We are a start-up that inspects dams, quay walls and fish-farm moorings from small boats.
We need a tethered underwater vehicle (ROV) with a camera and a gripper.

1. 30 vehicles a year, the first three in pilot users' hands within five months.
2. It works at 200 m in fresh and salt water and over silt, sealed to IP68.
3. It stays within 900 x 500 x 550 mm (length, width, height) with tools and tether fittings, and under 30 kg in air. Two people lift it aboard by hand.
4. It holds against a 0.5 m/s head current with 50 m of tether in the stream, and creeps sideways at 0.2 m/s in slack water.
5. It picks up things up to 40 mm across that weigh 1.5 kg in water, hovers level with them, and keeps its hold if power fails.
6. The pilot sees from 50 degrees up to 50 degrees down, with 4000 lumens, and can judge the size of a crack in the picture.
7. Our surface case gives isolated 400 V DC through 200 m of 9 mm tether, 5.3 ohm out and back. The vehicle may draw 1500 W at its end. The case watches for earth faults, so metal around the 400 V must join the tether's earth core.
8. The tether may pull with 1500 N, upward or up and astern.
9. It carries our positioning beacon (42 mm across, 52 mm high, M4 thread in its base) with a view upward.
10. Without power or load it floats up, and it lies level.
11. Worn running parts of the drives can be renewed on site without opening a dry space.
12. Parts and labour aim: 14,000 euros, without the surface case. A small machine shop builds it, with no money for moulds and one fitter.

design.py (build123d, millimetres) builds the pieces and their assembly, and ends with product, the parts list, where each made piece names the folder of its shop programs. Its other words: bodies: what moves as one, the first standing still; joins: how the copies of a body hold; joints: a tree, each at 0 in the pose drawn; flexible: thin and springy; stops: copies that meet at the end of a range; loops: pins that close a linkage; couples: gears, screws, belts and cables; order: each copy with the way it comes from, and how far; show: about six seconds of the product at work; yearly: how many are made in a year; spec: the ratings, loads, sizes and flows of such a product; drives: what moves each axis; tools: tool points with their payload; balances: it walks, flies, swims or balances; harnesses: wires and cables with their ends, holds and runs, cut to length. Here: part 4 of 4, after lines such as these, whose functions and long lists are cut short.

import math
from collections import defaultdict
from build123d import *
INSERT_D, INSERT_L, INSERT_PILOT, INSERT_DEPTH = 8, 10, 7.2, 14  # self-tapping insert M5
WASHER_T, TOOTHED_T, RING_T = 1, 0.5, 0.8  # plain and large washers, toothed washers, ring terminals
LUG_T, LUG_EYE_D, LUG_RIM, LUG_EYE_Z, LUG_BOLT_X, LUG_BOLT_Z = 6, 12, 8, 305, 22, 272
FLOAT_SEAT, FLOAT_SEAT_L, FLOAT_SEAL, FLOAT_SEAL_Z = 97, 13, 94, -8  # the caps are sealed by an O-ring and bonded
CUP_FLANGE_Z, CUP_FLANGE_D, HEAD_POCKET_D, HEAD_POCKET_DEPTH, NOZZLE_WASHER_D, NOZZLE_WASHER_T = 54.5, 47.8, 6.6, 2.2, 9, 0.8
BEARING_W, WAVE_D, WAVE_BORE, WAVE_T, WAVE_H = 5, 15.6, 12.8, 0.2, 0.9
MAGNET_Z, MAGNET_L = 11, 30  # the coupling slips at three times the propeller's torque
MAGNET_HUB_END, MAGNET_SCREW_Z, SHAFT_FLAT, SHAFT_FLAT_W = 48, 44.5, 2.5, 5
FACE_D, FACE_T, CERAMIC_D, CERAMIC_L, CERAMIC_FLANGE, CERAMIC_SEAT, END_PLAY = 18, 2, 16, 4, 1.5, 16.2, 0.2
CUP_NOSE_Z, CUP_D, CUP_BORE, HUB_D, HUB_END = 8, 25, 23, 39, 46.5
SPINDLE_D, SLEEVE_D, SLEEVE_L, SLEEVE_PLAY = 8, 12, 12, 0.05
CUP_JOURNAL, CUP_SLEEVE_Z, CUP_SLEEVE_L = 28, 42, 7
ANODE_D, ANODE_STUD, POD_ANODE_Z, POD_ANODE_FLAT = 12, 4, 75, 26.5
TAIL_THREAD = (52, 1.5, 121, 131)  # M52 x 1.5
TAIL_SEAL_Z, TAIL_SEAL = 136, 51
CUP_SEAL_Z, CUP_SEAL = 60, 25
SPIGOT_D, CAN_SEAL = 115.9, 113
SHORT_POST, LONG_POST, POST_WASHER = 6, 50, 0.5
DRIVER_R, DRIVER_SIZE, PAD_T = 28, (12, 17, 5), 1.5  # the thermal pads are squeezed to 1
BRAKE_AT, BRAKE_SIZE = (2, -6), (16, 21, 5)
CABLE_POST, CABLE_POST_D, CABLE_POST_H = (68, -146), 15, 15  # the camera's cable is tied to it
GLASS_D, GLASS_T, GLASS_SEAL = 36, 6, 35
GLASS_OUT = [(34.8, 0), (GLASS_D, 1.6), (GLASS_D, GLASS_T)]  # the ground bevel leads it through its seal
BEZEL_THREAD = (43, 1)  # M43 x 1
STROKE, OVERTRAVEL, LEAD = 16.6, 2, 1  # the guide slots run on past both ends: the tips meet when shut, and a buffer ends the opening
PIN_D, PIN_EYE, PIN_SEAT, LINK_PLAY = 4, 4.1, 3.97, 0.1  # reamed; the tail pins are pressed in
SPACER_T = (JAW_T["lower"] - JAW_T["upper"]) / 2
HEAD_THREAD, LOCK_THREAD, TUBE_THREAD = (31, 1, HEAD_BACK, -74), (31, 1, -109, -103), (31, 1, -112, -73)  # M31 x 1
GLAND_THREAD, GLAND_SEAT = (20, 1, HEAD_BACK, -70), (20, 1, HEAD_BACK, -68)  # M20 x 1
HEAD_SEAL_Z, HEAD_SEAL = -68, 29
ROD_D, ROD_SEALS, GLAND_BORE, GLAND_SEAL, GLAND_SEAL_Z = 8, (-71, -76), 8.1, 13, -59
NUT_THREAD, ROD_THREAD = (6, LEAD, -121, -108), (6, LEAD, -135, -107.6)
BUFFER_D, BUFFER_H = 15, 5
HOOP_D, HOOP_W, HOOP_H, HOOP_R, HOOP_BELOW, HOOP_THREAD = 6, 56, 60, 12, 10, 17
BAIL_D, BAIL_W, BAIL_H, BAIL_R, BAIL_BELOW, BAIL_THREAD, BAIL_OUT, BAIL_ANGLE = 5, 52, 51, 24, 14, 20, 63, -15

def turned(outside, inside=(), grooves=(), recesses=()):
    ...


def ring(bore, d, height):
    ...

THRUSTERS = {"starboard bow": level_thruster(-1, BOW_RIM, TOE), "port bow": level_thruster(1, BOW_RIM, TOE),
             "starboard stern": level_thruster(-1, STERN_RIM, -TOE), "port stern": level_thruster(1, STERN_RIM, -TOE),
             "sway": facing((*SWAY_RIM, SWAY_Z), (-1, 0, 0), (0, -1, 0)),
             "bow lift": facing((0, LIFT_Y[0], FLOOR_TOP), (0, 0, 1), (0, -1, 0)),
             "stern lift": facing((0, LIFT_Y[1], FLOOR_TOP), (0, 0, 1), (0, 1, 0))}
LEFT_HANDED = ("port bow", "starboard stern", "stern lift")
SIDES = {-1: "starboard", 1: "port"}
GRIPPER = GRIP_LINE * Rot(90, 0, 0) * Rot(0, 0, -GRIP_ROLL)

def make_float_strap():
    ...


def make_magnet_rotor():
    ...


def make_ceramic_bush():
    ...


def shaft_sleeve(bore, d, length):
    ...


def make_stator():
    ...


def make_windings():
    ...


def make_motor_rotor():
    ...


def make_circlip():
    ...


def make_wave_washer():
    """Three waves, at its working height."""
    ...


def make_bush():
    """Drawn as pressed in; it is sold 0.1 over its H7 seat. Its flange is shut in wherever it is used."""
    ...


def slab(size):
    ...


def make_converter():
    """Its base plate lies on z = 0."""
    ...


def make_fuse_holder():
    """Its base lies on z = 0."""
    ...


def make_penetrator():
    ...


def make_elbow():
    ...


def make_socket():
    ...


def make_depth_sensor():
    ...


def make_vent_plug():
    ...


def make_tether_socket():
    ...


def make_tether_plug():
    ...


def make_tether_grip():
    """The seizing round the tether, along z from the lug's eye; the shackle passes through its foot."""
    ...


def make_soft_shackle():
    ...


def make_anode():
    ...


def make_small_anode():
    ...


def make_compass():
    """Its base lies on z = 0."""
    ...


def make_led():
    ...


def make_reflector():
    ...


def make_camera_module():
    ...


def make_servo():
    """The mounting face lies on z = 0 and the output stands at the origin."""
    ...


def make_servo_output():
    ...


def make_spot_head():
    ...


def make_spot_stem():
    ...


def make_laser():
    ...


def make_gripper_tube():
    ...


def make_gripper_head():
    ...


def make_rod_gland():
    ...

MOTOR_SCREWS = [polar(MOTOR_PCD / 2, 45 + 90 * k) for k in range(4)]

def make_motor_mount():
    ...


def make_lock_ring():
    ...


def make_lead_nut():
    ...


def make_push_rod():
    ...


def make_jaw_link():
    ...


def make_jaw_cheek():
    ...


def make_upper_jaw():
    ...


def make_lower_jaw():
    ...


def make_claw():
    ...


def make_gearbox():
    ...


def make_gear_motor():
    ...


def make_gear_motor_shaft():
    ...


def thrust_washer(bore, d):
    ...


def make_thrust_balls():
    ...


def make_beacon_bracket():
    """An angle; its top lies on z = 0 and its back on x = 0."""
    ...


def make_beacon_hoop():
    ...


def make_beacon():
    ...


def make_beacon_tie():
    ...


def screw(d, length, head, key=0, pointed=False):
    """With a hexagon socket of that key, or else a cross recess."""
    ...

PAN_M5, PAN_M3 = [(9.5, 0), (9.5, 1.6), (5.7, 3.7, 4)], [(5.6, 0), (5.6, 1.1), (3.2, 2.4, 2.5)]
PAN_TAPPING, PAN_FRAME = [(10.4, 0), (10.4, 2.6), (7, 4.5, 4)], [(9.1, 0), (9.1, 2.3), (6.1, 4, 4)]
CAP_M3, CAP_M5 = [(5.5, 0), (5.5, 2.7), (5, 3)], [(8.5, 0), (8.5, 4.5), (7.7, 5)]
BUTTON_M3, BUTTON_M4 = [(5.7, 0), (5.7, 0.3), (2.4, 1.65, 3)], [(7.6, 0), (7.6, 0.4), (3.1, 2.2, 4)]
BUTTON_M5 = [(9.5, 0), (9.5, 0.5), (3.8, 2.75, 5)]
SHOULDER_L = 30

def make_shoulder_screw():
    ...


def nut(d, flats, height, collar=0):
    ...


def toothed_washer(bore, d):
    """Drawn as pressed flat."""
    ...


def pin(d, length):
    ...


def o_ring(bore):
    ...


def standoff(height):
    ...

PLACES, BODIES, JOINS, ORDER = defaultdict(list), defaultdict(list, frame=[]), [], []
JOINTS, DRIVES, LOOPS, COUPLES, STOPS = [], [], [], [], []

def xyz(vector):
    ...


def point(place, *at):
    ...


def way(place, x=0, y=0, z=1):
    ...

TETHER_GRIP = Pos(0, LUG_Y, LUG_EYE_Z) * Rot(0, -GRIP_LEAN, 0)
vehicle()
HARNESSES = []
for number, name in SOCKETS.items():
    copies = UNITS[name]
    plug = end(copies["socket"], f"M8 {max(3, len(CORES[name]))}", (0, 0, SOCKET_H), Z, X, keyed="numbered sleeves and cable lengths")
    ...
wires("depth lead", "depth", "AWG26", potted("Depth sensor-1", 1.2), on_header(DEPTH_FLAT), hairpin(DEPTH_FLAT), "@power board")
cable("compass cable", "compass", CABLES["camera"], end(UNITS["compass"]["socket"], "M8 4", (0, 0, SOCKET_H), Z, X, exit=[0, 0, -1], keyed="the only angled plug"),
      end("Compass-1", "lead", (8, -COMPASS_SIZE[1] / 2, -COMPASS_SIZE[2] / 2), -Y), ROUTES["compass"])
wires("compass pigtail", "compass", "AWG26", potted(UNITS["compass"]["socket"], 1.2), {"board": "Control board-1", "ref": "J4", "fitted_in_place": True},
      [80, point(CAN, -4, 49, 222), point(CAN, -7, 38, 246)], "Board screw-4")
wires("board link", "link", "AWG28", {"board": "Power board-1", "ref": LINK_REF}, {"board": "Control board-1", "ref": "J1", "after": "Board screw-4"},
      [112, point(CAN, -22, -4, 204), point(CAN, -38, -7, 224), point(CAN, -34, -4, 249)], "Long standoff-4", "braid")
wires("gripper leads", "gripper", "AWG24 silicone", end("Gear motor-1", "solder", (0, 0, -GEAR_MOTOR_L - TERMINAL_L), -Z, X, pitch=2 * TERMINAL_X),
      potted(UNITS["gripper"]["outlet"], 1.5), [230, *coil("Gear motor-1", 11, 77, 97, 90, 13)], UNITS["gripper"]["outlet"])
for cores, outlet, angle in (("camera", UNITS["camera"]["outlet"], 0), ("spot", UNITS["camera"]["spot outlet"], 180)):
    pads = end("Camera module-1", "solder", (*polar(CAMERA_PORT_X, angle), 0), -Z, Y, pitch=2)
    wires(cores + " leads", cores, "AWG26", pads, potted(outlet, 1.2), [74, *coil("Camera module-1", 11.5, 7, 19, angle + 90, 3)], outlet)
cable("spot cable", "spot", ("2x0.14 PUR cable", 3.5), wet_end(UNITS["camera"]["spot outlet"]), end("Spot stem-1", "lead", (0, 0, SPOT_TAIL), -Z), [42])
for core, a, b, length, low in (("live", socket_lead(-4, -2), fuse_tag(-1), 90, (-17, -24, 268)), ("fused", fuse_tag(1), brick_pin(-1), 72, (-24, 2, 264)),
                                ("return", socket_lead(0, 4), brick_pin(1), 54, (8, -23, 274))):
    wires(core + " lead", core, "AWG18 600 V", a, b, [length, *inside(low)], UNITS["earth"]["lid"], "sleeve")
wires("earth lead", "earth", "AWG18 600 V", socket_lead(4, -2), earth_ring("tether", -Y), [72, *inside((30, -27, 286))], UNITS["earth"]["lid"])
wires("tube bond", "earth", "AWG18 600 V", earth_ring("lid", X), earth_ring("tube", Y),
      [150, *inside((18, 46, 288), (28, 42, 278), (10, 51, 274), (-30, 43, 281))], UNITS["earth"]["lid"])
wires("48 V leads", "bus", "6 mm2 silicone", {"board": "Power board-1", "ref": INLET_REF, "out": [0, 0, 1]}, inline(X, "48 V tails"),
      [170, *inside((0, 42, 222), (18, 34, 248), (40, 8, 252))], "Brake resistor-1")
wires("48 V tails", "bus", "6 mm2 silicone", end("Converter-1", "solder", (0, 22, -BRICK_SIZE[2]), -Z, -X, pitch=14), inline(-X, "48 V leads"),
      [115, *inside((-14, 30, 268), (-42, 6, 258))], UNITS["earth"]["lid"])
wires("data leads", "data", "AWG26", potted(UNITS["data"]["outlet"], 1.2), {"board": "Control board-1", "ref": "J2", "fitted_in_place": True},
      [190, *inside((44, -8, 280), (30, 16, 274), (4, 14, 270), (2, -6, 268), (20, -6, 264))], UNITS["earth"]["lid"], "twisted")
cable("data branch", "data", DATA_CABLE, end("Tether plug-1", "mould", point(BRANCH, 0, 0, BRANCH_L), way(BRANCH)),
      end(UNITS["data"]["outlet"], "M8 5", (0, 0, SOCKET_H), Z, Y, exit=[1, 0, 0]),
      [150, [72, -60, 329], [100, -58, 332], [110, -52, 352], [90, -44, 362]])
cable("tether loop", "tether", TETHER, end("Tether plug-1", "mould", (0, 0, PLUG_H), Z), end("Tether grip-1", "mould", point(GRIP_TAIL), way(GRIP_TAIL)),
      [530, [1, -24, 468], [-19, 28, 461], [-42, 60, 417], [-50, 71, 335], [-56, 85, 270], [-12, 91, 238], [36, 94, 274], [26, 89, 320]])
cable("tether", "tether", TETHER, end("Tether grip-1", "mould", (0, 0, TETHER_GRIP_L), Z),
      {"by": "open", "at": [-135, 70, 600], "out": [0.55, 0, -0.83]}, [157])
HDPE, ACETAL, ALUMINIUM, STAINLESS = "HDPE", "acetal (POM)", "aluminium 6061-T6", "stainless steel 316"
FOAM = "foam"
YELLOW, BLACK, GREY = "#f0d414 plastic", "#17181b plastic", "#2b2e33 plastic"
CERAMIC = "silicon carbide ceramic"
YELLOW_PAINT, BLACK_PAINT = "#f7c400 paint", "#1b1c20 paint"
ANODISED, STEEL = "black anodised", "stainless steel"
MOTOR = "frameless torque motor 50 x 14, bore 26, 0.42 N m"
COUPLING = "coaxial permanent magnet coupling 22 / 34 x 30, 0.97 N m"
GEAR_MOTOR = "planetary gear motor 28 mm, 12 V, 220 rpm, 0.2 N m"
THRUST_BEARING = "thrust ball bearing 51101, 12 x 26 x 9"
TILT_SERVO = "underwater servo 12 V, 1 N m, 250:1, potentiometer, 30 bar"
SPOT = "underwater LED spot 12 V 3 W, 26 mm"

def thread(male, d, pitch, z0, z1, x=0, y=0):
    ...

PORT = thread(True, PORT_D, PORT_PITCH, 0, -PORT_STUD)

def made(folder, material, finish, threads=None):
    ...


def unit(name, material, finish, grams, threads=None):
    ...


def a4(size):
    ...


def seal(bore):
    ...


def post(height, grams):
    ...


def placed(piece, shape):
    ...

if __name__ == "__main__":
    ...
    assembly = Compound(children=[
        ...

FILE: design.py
        *placed("Gripper tube", make_gripper_tube()),  # Gripper tube
        *placed("Gripper head", make_gripper_head()),  # Gripper head
        *placed("Rod gland", make_rod_gland()),  # Rod gland
        *placed("Motor mount", make_motor_mount()),  # Motor mount
        *placed("Lock ring", make_lock_ring()),  # Lock ring
        *placed("Lead nut", make_lead_nut()),  # Lead nut
        *placed("Push rod", make_push_rod()),  # Push rod
        *placed("Jaw link", make_jaw_link()),  # Jaw link
        *placed("Jaw cheek", make_jaw_cheek()),  # Jaw cheek
        *placed("Upper jaw", make_upper_jaw()),  # Upper jaw
        *placed("Lower jaw", make_lower_jaw()),  # Lower jaw
        *placed("Claw", make_claw()),  # Claw
        *placed("Beacon bracket", make_beacon_bracket()),  # Beacon bracket
        *placed("Beacon hoop", make_beacon_hoop()),  # Beacon hoop
        *placed("Float strap", make_float_strap()),  # Float strap
        *placed("Stator", make_stator()),  # Stator
        *placed("Windings", make_windings()),  # Windings
        *placed("Motor rotor", make_motor_rotor()),  # Motor rotor
        *placed("Front bearing inner", ring(8, 10.6, BEARING_W)),  # Front bearing inner
        *placed("Front bearing outer", ring(10.8, 16, BEARING_W)),  # Front bearing outer
        *placed("Rear bearing inner", ring(10, 12.9, BEARING_W)),  # Rear bearing inner
        *placed("Rear bearing outer", ring(13.1, 19, BEARING_W)),  # Rear bearing outer
        *placed("Wave washer", make_wave_washer()),  # Wave washer
        *placed("Circlip", make_circlip()),  # Circlip
        *placed("Magnet rotor", make_magnet_rotor()),  # Magnet rotor
        *placed("Magnet ring", ring(26.4, 34, MAGNET_L)),  # Magnet ring
        *placed("Bush", make_bush()),  # Bush
        *placed("Ceramic bush", make_ceramic_bush()),  # Ceramic bush
        *placed("Thrust ring", ring(SPINDLE_D, FACE_D, FACE_T)),  # Thrust ring
        *placed("Spindle sleeve", shaft_sleeve(SPINDLE_D, SLEEVE_D - SLEEVE_PLAY, SLEEVE_L)),  # Spindle sleeve
        *placed("Cup sleeve", shaft_sleeve(CUP_D, CUP_JOURNAL, CUP_SLEEVE_L)),  # Cup sleeve
        *placed("Propeller washer", ring(4.3, 12, WASHER_T)),  # Propeller washer
        *placed("Elbow", make_elbow()),  # Elbow
        *placed("Penetrator", make_penetrator()),  # Penetrator
        *placed("Socket", make_socket()),  # Socket
        *placed("Depth sensor", make_depth_sensor()),  # Depth sensor
        *placed("Compass", make_compass()),  # Compass
        *placed("Vent plug", make_vent_plug()),  # Vent plug
        *placed("Tether socket", make_tether_socket()),  # Tether socket
        *placed("Tether plug", make_tether_plug()),  # Tether plug
        *placed("Tether grip", make_tether_grip()),  # Tether grip
        *placed("Soft shackle", make_soft_shackle()),  # Soft shackle
        *placed("Anode", make_anode()),  # Anode
        *placed("Small anode", make_small_anode()),  # Small anode
        *placed("Converter", make_converter()),  # Converter
        *placed("Fuse holder", make_fuse_holder()),  # Fuse holder
        *placed("Motor driver", slab(DRIVER_SIZE)),  # Motor driver
        *placed("Brake resistor", slab(BRAKE_SIZE)),  # Brake resistor
        *placed("Thermal pad", slab((*DRIVER_SIZE[:2], PAD_T))),  # Thermal pad
        *placed("Short standoff", standoff(SHORT_POST)),  # Short standoff
        *placed("Long standoff", standoff(LONG_POST)),  # Long standoff
        *placed("LED", make_led()),  # LED
        *placed("Reflector", make_reflector()),  # Reflector
        *placed("Glass", turned(GLASS_OUT)),  # Glass
        *placed("Camera module", make_camera_module()),  # Camera module
        *placed("Spot head", make_spot_head()),  # Spot head
        *placed("Spot stem", make_spot_stem()),  # Spot stem
        *placed("Laser", make_laser()),  # Laser
        *placed("Servo", make_servo()),  # Servo
        *placed("Servo output", make_servo_output()),  # Servo output
        *placed("Gear motor", make_gear_motor()),  # Gear motor
        *placed("Gearbox", make_gearbox()),  # Gearbox
        *placed("Gear motor shaft", make_gear_motor_shaft()),  # Gear motor shaft
        *placed("Thrust race", thrust_washer(13, 26)),  # Thrust race
        *placed("Thrust balls", make_thrust_balls()),  # Thrust balls
        *placed("Thrust washer", thrust_washer(12, 25.8)),  # Thrust washer
        *placed("Beacon", make_beacon()),  # Beacon
        *placed("Beacon tie", make_beacon_tie()),  # Beacon tie
        *placed("Cup seal", o_ring(CUP_SEAL)),  # Cup seal
        *placed("Tail seal", o_ring(TAIL_SEAL)),  # Tail seal
        *placed("Housing seal", o_ring(CAN_SEAL)),  # Housing seal
        *placed("Glass seal", o_ring(GLASS_SEAL)),  # Glass seal
        *placed("Head seal", o_ring(HEAD_SEAL)),  # Head seal
        *placed("Rod seal", o_ring(ROD_D)),  # Rod seal
        *placed("Gland seal", o_ring(GLAND_SEAL)),  # Gland seal
        *placed("Float seal", o_ring(FLOAT_SEAL)),  # Float seal
        *placed("Buffer", ring(ROD_D, BUFFER_D, BUFFER_H)),  # Buffer
        *placed("Frame screw", screw(4.8, 32, PAN_FRAME, pointed=True)),  # Frame screw
        *placed("Frame bolt", screw(5, 25, PAN_M5)),  # Frame bolt
        *placed("Long bolt", screw(5, 35, PAN_M5)),  # Long bolt
        *placed("Mount screw", screw(5, 25, BUTTON_M5, 3)),  # Mount screw
        *placed("Insert", turned([(7, -INSERT_L), (INSERT_D, -8.5), (INSERT_D, 0)], [(5, -INSERT_L), (5, 0)])),  # Insert
        *placed("Short frame screw", screw(5, 20, PAN_M5)),  # Short frame screw
        *placed("Block screw", screw(5.5, 50, PAN_TAPPING)),  # Block screw
        *placed("Tie screw", screw(5, 90, CAP_M5, 4)),  # Tie screw
        *placed("Cap screw", screw(3, 16, CAP_M3, 2.5)),  # Cap screw
        *placed("Nozzle screw", screw(3, 12, BUTTON_M3, 2)),  # Nozzle screw
        *placed("Cup screw", screw(3, 8, BUTTON_M3, 2)),  # Cup screw
        *placed("Short cap screw", screw(3, 12, CAP_M3, 2.5)),  # Short cap screw
        *placed("Button screw", screw(4, 8, BUTTON_M4, 2.5)),  # Button screw
        *placed("Propeller screw", screw(4, 10, BUTTON_M4, 2.5)),  # Propeller screw
        *placed("Earth screw", screw(4, 6, BUTTON_M4, 2.5)),  # Earth screw
        *placed("Board screw", screw(3, 6, PAN_M3)),  # Board screw
        *placed("Jaw screw", screw(3, 22, PAN_M3)),  # Jaw screw
        *placed("Long jaw screw", screw(3, 28, PAN_M3)),  # Long jaw screw
        *placed("Claw screw", screw(3, 35, PAN_M3)),  # Claw screw
        *placed("Camera set screw", screw(4, 8, [(4, 0)], 2)),  # Camera set screw
        *placed("Set screw", screw(3, 6, [(3, 0)], 1.5)),  # Set screw
        *placed("Small set screw", screw(3, 4, [(3, 0)], 1.5)),  # Small set screw
        *placed("Shoulder screw", make_shoulder_screw()),  # Shoulder screw
        *placed("Lock nut", nut(5, 8, 4.7, 1.5)),  # Lock nut
        *placed("Small lock nut", nut(3, 5.5, 2.4, 1.6)),  # Small lock nut
        *placed("Hoop nut", nut(6, 10, 5.2)),  # Hoop nut
        *placed("Bail nut", nut(5, 8, 4.7)),  # Bail nut
        *placed("Washer", ring(5.3, 10, WASHER_T)),  # Washer
        *placed("Large washer", ring(5.3, 15, WASHER_T)),  # Large washer
        *placed("Nozzle washer", ring(3.2, NOZZLE_WASHER_D, NOZZLE_WASHER_T)),  # Nozzle washer
        *placed("Tie washer", toothed_washer(5.3, 10)),  # Tie washer
        *placed("Earth washer", toothed_washer(4.3, 8)),  # Earth washer
        *placed("Block washer", ring(6.4, 12, 1.6)),  # Block washer
        *placed("Post washer", ring(3.2, 7, POST_WASHER)),  # Post washer
        *placed("Pivot spacer", ring(4.2, 7, SPACER_T)),  # Pivot spacer
        *placed("Cable post", ring(5.3, CABLE_POST_D, CABLE_POST_H)),  # Cable post
        *placed("Tail pin", pin(PIN_D, 16)),  # Tail pin
        *placed("Long tail pin", pin(PIN_D, 20)),  # Long tail pin
    ])

SPIN = lambda names, angle: {name + " propeller": -angle if name in LEFT_HANDED else angle for name in names}
product = {
    "name": "Tethered inspection ROV with gripper skid",
    "yearly": 30,
    "pieces": {
        "Side plate": made("side_plate", HDPE, YELLOW),
        "Runner": made("runner", HDPE, BLACK),
        "Floor": made("floor", HDPE, BLACK),
        "Deck": made("deck", HDPE, BLACK),
        "Deck cleat": made("deck_cleat", HDPE, BLACK),
        "Lamp guard": made("lamp_guard", HDPE, YELLOW),
        "Guard rail": made("guard_rail", ALUMINIUM, ANODISED),
        "Bow saddle": made("float_saddle", HDPE, YELLOW),
        "Stern saddle": made("float_saddle", HDPE, BLACK),
        "Tether bridge": made("tether_bridge", ALUMINIUM, ANODISED),
        "Bridge knee": made("bridge_knee", HDPE, BLACK),
        "Tether lug": made("tether_lug", STAINLESS, STEEL),
        "Ballast": made("ballast", STAINLESS, STEEL),
        "Lamp clamp": made("lamp_clamp", HDPE, BLACK),
        "Gripper clamp": made("gripper_clamp", HDPE, BLACK),
        "Port block": made("port_block", FOAM, BLACK_PAINT),
        "Starboard block": made("starboard_block", FOAM, BLACK_PAINT),
        "Stern block": made("stern_block", FOAM, BLACK_PAINT),
        "Port foot": made("port_foot", FOAM, BLACK_PAINT),
        "Starboard foot": made("starboard_foot", FOAM, BLACK_PAINT),
        "Float tube": made("float_tube", ALUMINIUM, YELLOW_PAINT),
        "Float cap": made("float_cap", ALUMINIUM, YELLOW_PAINT),
        "Pod": made("pod", ALUMINIUM, ANODISED, [thread(False, *TAIL_THREAD)]),
        "White tail cap": made("tail_cap", ACETAL, "white plastic", [thread(True, *TAIL_THREAD[:2], 122, 129)]),
        "Black tail cap": made("tail_cap", ACETAL, BLACK, [thread(True, *TAIL_THREAD[:2], 122, 129)]),
        "Barrier cup": made("barrier_cup", STAINLESS, STEEL),
        "Rotor shaft": made("rotor_shaft", STAINLESS, STEEL),
        "Nozzle": made("nozzle", "PA12", GREY),
        "Sway nozzle": made("sway_nozzle", "PA12", GREY),
        "Lift nozzle": made("lift_nozzle", "PA12", GREY),
        "Right propeller": made("right_propeller", "PA12", BLACK),
        "Left propeller": made("left_propeller", "PA12", BLACK),
        "Hub bush": made("hub_bush", "phenolic laminate", "brown plastic"),
        "Housing base": made("housing_base", ALUMINIUM, ANODISED),
        "Housing tube": made("housing_tube", ALUMINIUM, ANODISED),
        "Housing lid": made("housing_lid", ALUMINIUM, ANODISED),
        "Lid bail": made("lid_bail", STAINLESS, STEEL, [thread(True, BAIL_D, 0.8, -BAIL_BELOW, BAIL_THREAD - BAIL_BELOW, s * BAIL_W / 2) for s in SIDES]),
        "Power board": made("power_board", "FR4", "green"),
        "Control board": made("control_board", "FR4", "green"),
        "Lamp body": made("lamp_body", ALUMINIUM, ANODISED, [thread(True, *BEZEL_THREAD, -7.5, 0)]),
        "Lamp bezel": made("bezel", ALUMINIUM, "aluminium", [thread(False, *BEZEL_THREAD, -9, -2)]),
        "Camera bezel": made("bezel", ALUMINIUM, ANODISED, [thread(False, *BEZEL_THREAD, -9, -2)]),
        "Camera body": made("camera_body", ALUMINIUM, ANODISED, [thread(True, *BEZEL_THREAD, -7.5, 0)]),
        "Cradle": made("cradle", ACETAL, BLACK),
        "Trunnion": made("trunnion", STAINLESS, STEEL),
        "Camera cheek": made("camera_cheek", HDPE, BLACK),
        "Gripper tube": made("gripper_tube", ALUMINIUM, ANODISED, [thread(False, *TUBE_THREAD)]),

        "Gripper head": made("gripper_head", ALUMINIUM, ANODISED, [thread(True, *HEAD_THREAD), thread(False, *GLAND_SEAT)]),
        "Rod gland": made("rod_gland", ACETAL, BLACK, [thread(True, *GLAND_THREAD)]),
        "Motor mount": made("motor_mount", ALUMINIUM, "aluminium"),
        "Lock ring": made("lock_ring", ALUMINIUM, ANODISED, [thread(True, *LOCK_THREAD)]),
        "Lead nut": made("lead_nut", "phosphor bronze", "bronze", [thread(False, *NUT_THREAD)]),
        "Push rod": made("push_rod", STAINLESS, STEEL, [thread(True, *ROD_THREAD)]),
        "Jaw link": made("jaw_link", "phosphor bronze", "bronze"),
        "Jaw cheek": made("jaw_cheek", STAINLESS, STEEL),
        "Upper jaw": made("upper_jaw", ACETAL, YELLOW),
        "Lower jaw": made("lower_jaw", ACETAL, YELLOW),
        "Claw": made("claw", ACETAL, YELLOW),
        "Beacon bracket": made("beacon_bracket", STAINLESS, STEEL),
        "Beacon hoop": made("beacon_hoop", STAINLESS, STEEL, [thread(True, HOOP_D, 1, -HOOP_BELOW, HOOP_THREAD - HOOP_BELOW, s * HOOP_W / 2) for s in SIDES]),
        "Float strap": unit("low-profile strap tie with in-line head, 4.8 wide, black nylon", "pa66", BLACK, 2.5),
        "Stator": unit(MOTOR, "laminated silicon steel", "steel", 69.3),
        "Windings": unit(MOTOR, "copper, potted", "copper", 43.7),
        "Motor rotor": unit(MOTOR, "steel ring with neodymium magnets", "nickel", 48.8),
        "Front bearing inner": {"bought": "BEARING 688"},
        "Front bearing outer": {"bought": "BEARING 688"},
        "Rear bearing inner": {"bought": "BEARING 6800"},
        "Rear bearing outer": {"bought": "BEARING 6800"},
        "Wave washer": {**unit("wave spring washer for bearing 625, 15.6 x 12.8 x 0.2, 20 N", "spring steel", "bright steel", 0.098), "flexible": True},
        "Circlip": {**unit("shaft circlip DIN 471 8 x 0.8, groove 7.6 x 0.9", "spring steel", "blackened steel", 0.235), "flexible": True},
        "Magnet rotor": unit(COUPLING, "neodymium magnets on a steel hub", "nickel", 85,
                             [{"male": False, "d": 3, "pitch": 0.5, "from": [7, 0, MAGNET_SCREW_Z], "to": [3, 0, MAGNET_SCREW_Z]}]),
        "Magnet ring": unit(COUPLING, "neodymium magnets in a steel ring, epoxy sealed", BLACK, 81),
        "Bush": unit("flanged plain bush 8 x 10 x 5.5, flange 15, plastic, for use under water", "acetal with PTFE", "dark grey plastic", 0.37),
        "Ceramic bush": unit("pump bearing bush, flanged, 12 x 16 x 5.5, flange 18, lapped silicon carbide", CERAMIC, "dark grey", 1.7),
        "Thrust ring": unit("pump thrust ring 8 x 18 x 2, lapped silicon carbide", CERAMIC, "dark grey", 1.3),
        "Spindle sleeve": unit("pump shaft sleeve 8 x 12 x 12, ground silicon carbide", CERAMIC, "dark grey", 2.3),
        "Cup sleeve": unit("pump shaft sleeve 25 x 28 x 7, ground alumina", "alumina ceramic", "white", 3.4),
        "Propeller washer": unit("large washer ISO7093 M4, 12 x 1, A4", STAINLESS, STEEL, 0.8),
        "Elbow": unit("potted swivel elbow penetrator M10 x 1 with face seal, 30 bar", "aluminium", ANODISED, 7, [PORT]),
        "Penetrator": unit("potted cable penetrator M10 x 1 with face seal, 30 bar", "aluminium", ANODISED, 5, [PORT]),
        "Socket": unit("subsea bulkhead socket, size M8, stud M10 x 1 with face seal, 60 V 4 A, 30 bar", "brass", "nickel", 10, [PORT]),
        "Depth sensor": unit("depth and temperature sensor 30 bar, I2C, M10 x 1 with face seal", STAINLESS, STEEL, 10, [PORT]),
        "Compass": unit("potted compass and attitude sensor, serial, 3.3 V, 30 bar, with its cable", "potted electronics", BLACK, 16),
        "Vent plug": unit("vent and vacuum test plug M10 x 1 with face seal", STAINLESS, STEEL, 12, [PORT]),
        "Tether socket": unit("subsea bulkhead socket 3-pole, 600 V 10 A, M20 x 1.5 with face seal", "brass", "nickel", 85, [thread(True, 20, 1.5, -12, 0), thread(True, 24, 1.5, 7, 22)]),
        "Tether plug": unit("moulded subsea plug 3-pole, 600 V 10 A, with locking sleeve and data breakout", "polyurethane", BLACK, 110, [thread(False, 24, 1.5, 7, 23)]),
        "Tether grip": unit("seized tether grip with eye, 6 kN", "aramid cord", "#e6b81e plastic", 41),
        "Soft shackle": unit("braided aramid cord 6 mm, 15 kN, knotted into a ring", "rope", "light grey", 3),
        "Anode": unit("aluminium-zinc-indium anode 22 x 9 with M4 stud", "anode alloy Al-Zn-In", "grey zinc", 9, [thread(True, 4, 0.7, -6, 0)]),
        "Small anode": unit("aluminium-zinc-indium anode 12 x 8 with M4 stud", "anode alloy Al-Zn-In", "grey zinc", 2.6, [thread(True, 4, 0.7, -ANODE_STUD, 0)]),
        "Converter": unit("isolated DC-DC bus converter, half brick, 8:1, 400 V to 48 V, 1750 W, with output trip at 40 A and thermal shutdown",
                          "potted electronics", BLACK, 130),
        "Fuse holder": unit("covered fuse holder with time-lag fuse 5 x 20, 6.3 A 450 V DC; holder 10 A 500 V, solder tags", "pbt", BLACK, 6),
        "Motor driver": unit("sensorless brushless driver module 60 V 6 A, limit set to 4 A, reversing, solder-down", "potted electronics", BLACK, 3),
        "Brake resistor": unit("pulse power resistor 3.3 ohm 100 W, 50 J, solder-down", "ceramic, moulded", BLACK, 4),
        "Thermal pad": unit("self-adhesive thermal pad 12 x 17 x 1.5", "filled acrylic foam", "blue rubber", 0.7),
        "Short standoff": post(SHORT_POST, 1.41),
        "Long standoff": post(LONG_POST, 11.13),
        "LED": unit("LED module 48 V 12 W, 1200 lm, with current regulator and thermal fold-back, on aluminium core", "aluminium", "white", 5),
        "Reflector": unit("LED reflector 31 x 10, 60 degrees, self-adhesive", "aluminium", "chrome", 5),
        "Glass": unit("toughened glass window 36 x 6, one edge bevelled 20 degrees", "glass", "clear", 15),
        "Camera module": unit("camera module 32 mm, 1080p, balanced video, 12 V 1.5 W", "electronics", BLACK, 22),
        "Spot head": unit(SPOT, "aluminium", "aluminium", 30),
        "Spot stem": unit(SPOT, "polyurethane", BLACK, 14),
        "Laser": unit("diving laser pointer 16 mm, 1 mW, with its own cell", "aluminium", ANODISED, 24),
        "Servo": unit(TILT_SERVO, "aluminium", ANODISED, 68),
        "Servo output": unit(TILT_SERVO, STAINLESS, STEEL, 2),
        "Gear motor": unit(GEAR_MOTOR, "zinc steel", "grey zinc steel", 85),
        "Gearbox": unit(GEAR_MOTOR, "steel and zinc", "steel", 70.2, [thread(False, 3, 0.5, 0, -5, *p) for p in MOTOR_SCREWS]),
        "Gear motor shaft": unit(GEAR_MOTOR, "steel C45", "steel", 5.3),
        "Thrust race": unit(THRUST_BEARING, "bearing steel 100Cr6", "ground steel", 8.1),
        "Thrust balls": unit(THRUST_BEARING, "bearing steel 100Cr6", "bright steel", 5.5),
        "Thrust washer": unit(THRUST_BEARING, "bearing steel 100Cr6", "ground steel", 8.4),
        "Beacon tie": {**unit("strap tie 3.6 x 1.1, green nylon", "pa66", "#6fbf3a plastic", 0.6), "flexible": True},
        "Beacon": unit("acoustic positioning beacon 42 x 52, with its own cell", "polyurethane", BLACK, 130, [thread(False, 4, 0.7, 0, 8)]),
        "Cup seal": seal(CUP_SEAL),
        "Tail seal": seal(TAIL_SEAL),
        "Housing seal": seal(CAN_SEAL),
        "Glass seal": seal(GLASS_SEAL),
        "Head seal": seal(HEAD_SEAL),
        "Rod seal": seal(ROD_D),
        "Gland seal": seal(GLAND_SEAL),
        "Float seal": seal(FLOAT_SEAL),
        "Buffer": unit("buffer ring 8 x 15 x 5, 80 Shore A", "rubber NBR", "black rubber", 0.8),
        "Frame screw": a4("TAPPING 4.8x32"),
        "Frame bolt": a4("ISO7045 M5x25"),
        "Long bolt": a4("ISO7045 M5x35"),
        "Mount screw": a4("ISO7380 M5x25"),
        "Insert": unit("self-tapping threaded insert M5, 8 x 10, A4", STAINLESS, STEEL, 2,
                       [thread(True, INSERT_D, -1, 0, -INSERT_L), thread(False, 5, 0.8, 0, -INSERT_L)]),
        "Short frame screw": a4("ISO7045 M5x20"),
        "Block screw": a4("TAPPING 5.5x50"),
        "Tie screw": a4("ISO4762 M5x90"),
        "Cap screw": a4("ISO4762 M3x16"),
        "Nozzle screw": a4("ISO7380 M3x12"),
        "Cup screw": a4("ISO7380 M3x8"),
        "Short cap screw": a4("ISO4762 M3x12"),
        "Button screw": a4("ISO7380 M4x8"),
        "Propeller screw": a4("ISO7380 M4x10"),
        "Earth screw": a4("ISO7380 M4x6"),
        "Board screw": a4("ISO7045 M3x6"),
        "Jaw screw": a4("ISO7045 M3x22"),
        "Long jaw screw": a4("ISO7045 M3x28"),
        "Claw screw": a4("ISO7045 M3x35"),
        "Camera set screw": a4("ISO4026 M4x8"),
        "Set screw": a4("ISO4026 M3x6"),
        "Small set screw": a4("ISO4026 M3x4"),
        "Shoulder screw": unit("shoulder screw 4 x 30, M3, hardened and ground", "hardened stainless steel 17-4 PH", STEEL, 4.1, [thread(True, 3, 0.5, -SHOULDER_L, -SHOULDER_L - 6)]),
        "Lock nut": a4("ISO7040 M5"),
        "Small lock nut": a4("ISO10511 M3"),
        "Hoop nut": a4("ISO4032 M6"),
        "Bail nut": a4("ISO4032 M5"),
        "Washer": a4("ISO7089 M5"),
        "Large washer": unit("large washer ISO7093 M5, 15 x 1, A4", STAINLESS, STEEL, 1.2),
        "Nozzle washer": unit("large washer ISO7093 M3, 9 x 0.8, A4", STAINLESS, STEEL, 0.35),
        "Tie washer": unit("toothed washer DIN 6797 A 5.3, A4", STAINLESS, STEEL, 0.2),
        "Earth washer": unit("toothed washer DIN 6797 A 4.3, A4", STAINLESS, STEEL, 0.1),
        "Block washer": a4("ISO7089 M6"),
        "Post washer": a4("ISO7089 M3"),
        "Pivot spacer": unit("spacer 4.2 x 7 x 2.5, acetal", ACETAL, BLACK, 0.1),
        "Cable post": unit("spacer 5.3 x 15 x 15, acetal", ACETAL, BLACK, 3.3),
        "Tail pin": a4("ISO2338 4x16"),
        "Long tail pin": a4("ISO2338 4x20"),
    },
    "bodies": dict(BODIES),
    "joins": JOINS,
    "joints": JOINTS,
    "loops": LOOPS,
    "couples": COUPLES,
    "stops": STOPS,
    "drives": DRIVES,
    "tools": [{"on": "Gripper head-1", "at": point(GRIPPER, 0, 0, 75), "payload_kg": 1.5}],  # its weight in water
    "balances": True,
    "order": ORDER,
    "harnesses": HARNESSES,
    "show": [{"light": True, "seconds": 0.5},
             {"move": {**SPIN(THRUSTERS, 1080), "tilt": 55}, "seconds": 1, "steady": True},
             {"move": {**SPIN(THRUSTERS, 1800), "tilt": -30, "grip": 360 * STROKE / LEAD}, "seconds": 4.6},
             {"move": {**SPIN(THRUSTERS, 2520), "tilt": 0, "grip": 0}, "seconds": 4.6}],
    "spec": {"grams": 19900, "volts": 400, "watts": 1500, "ip": 68,
             "loads": [{"on": "Tether lug-1", "newtons": 1500, "way": pull, "at": point(TETHER_GRIP, 0, 0, LUG_EYE_D / 2)}
                       for pull in (xyz(way(TETHER_GRIP)), [0, 0.6, 0.8])],
             "work": [{"drive": "grip", "by": "motor", "out": "upper jaw", "travel": 21, "newtons": 9000, "rated": 300}]},
}
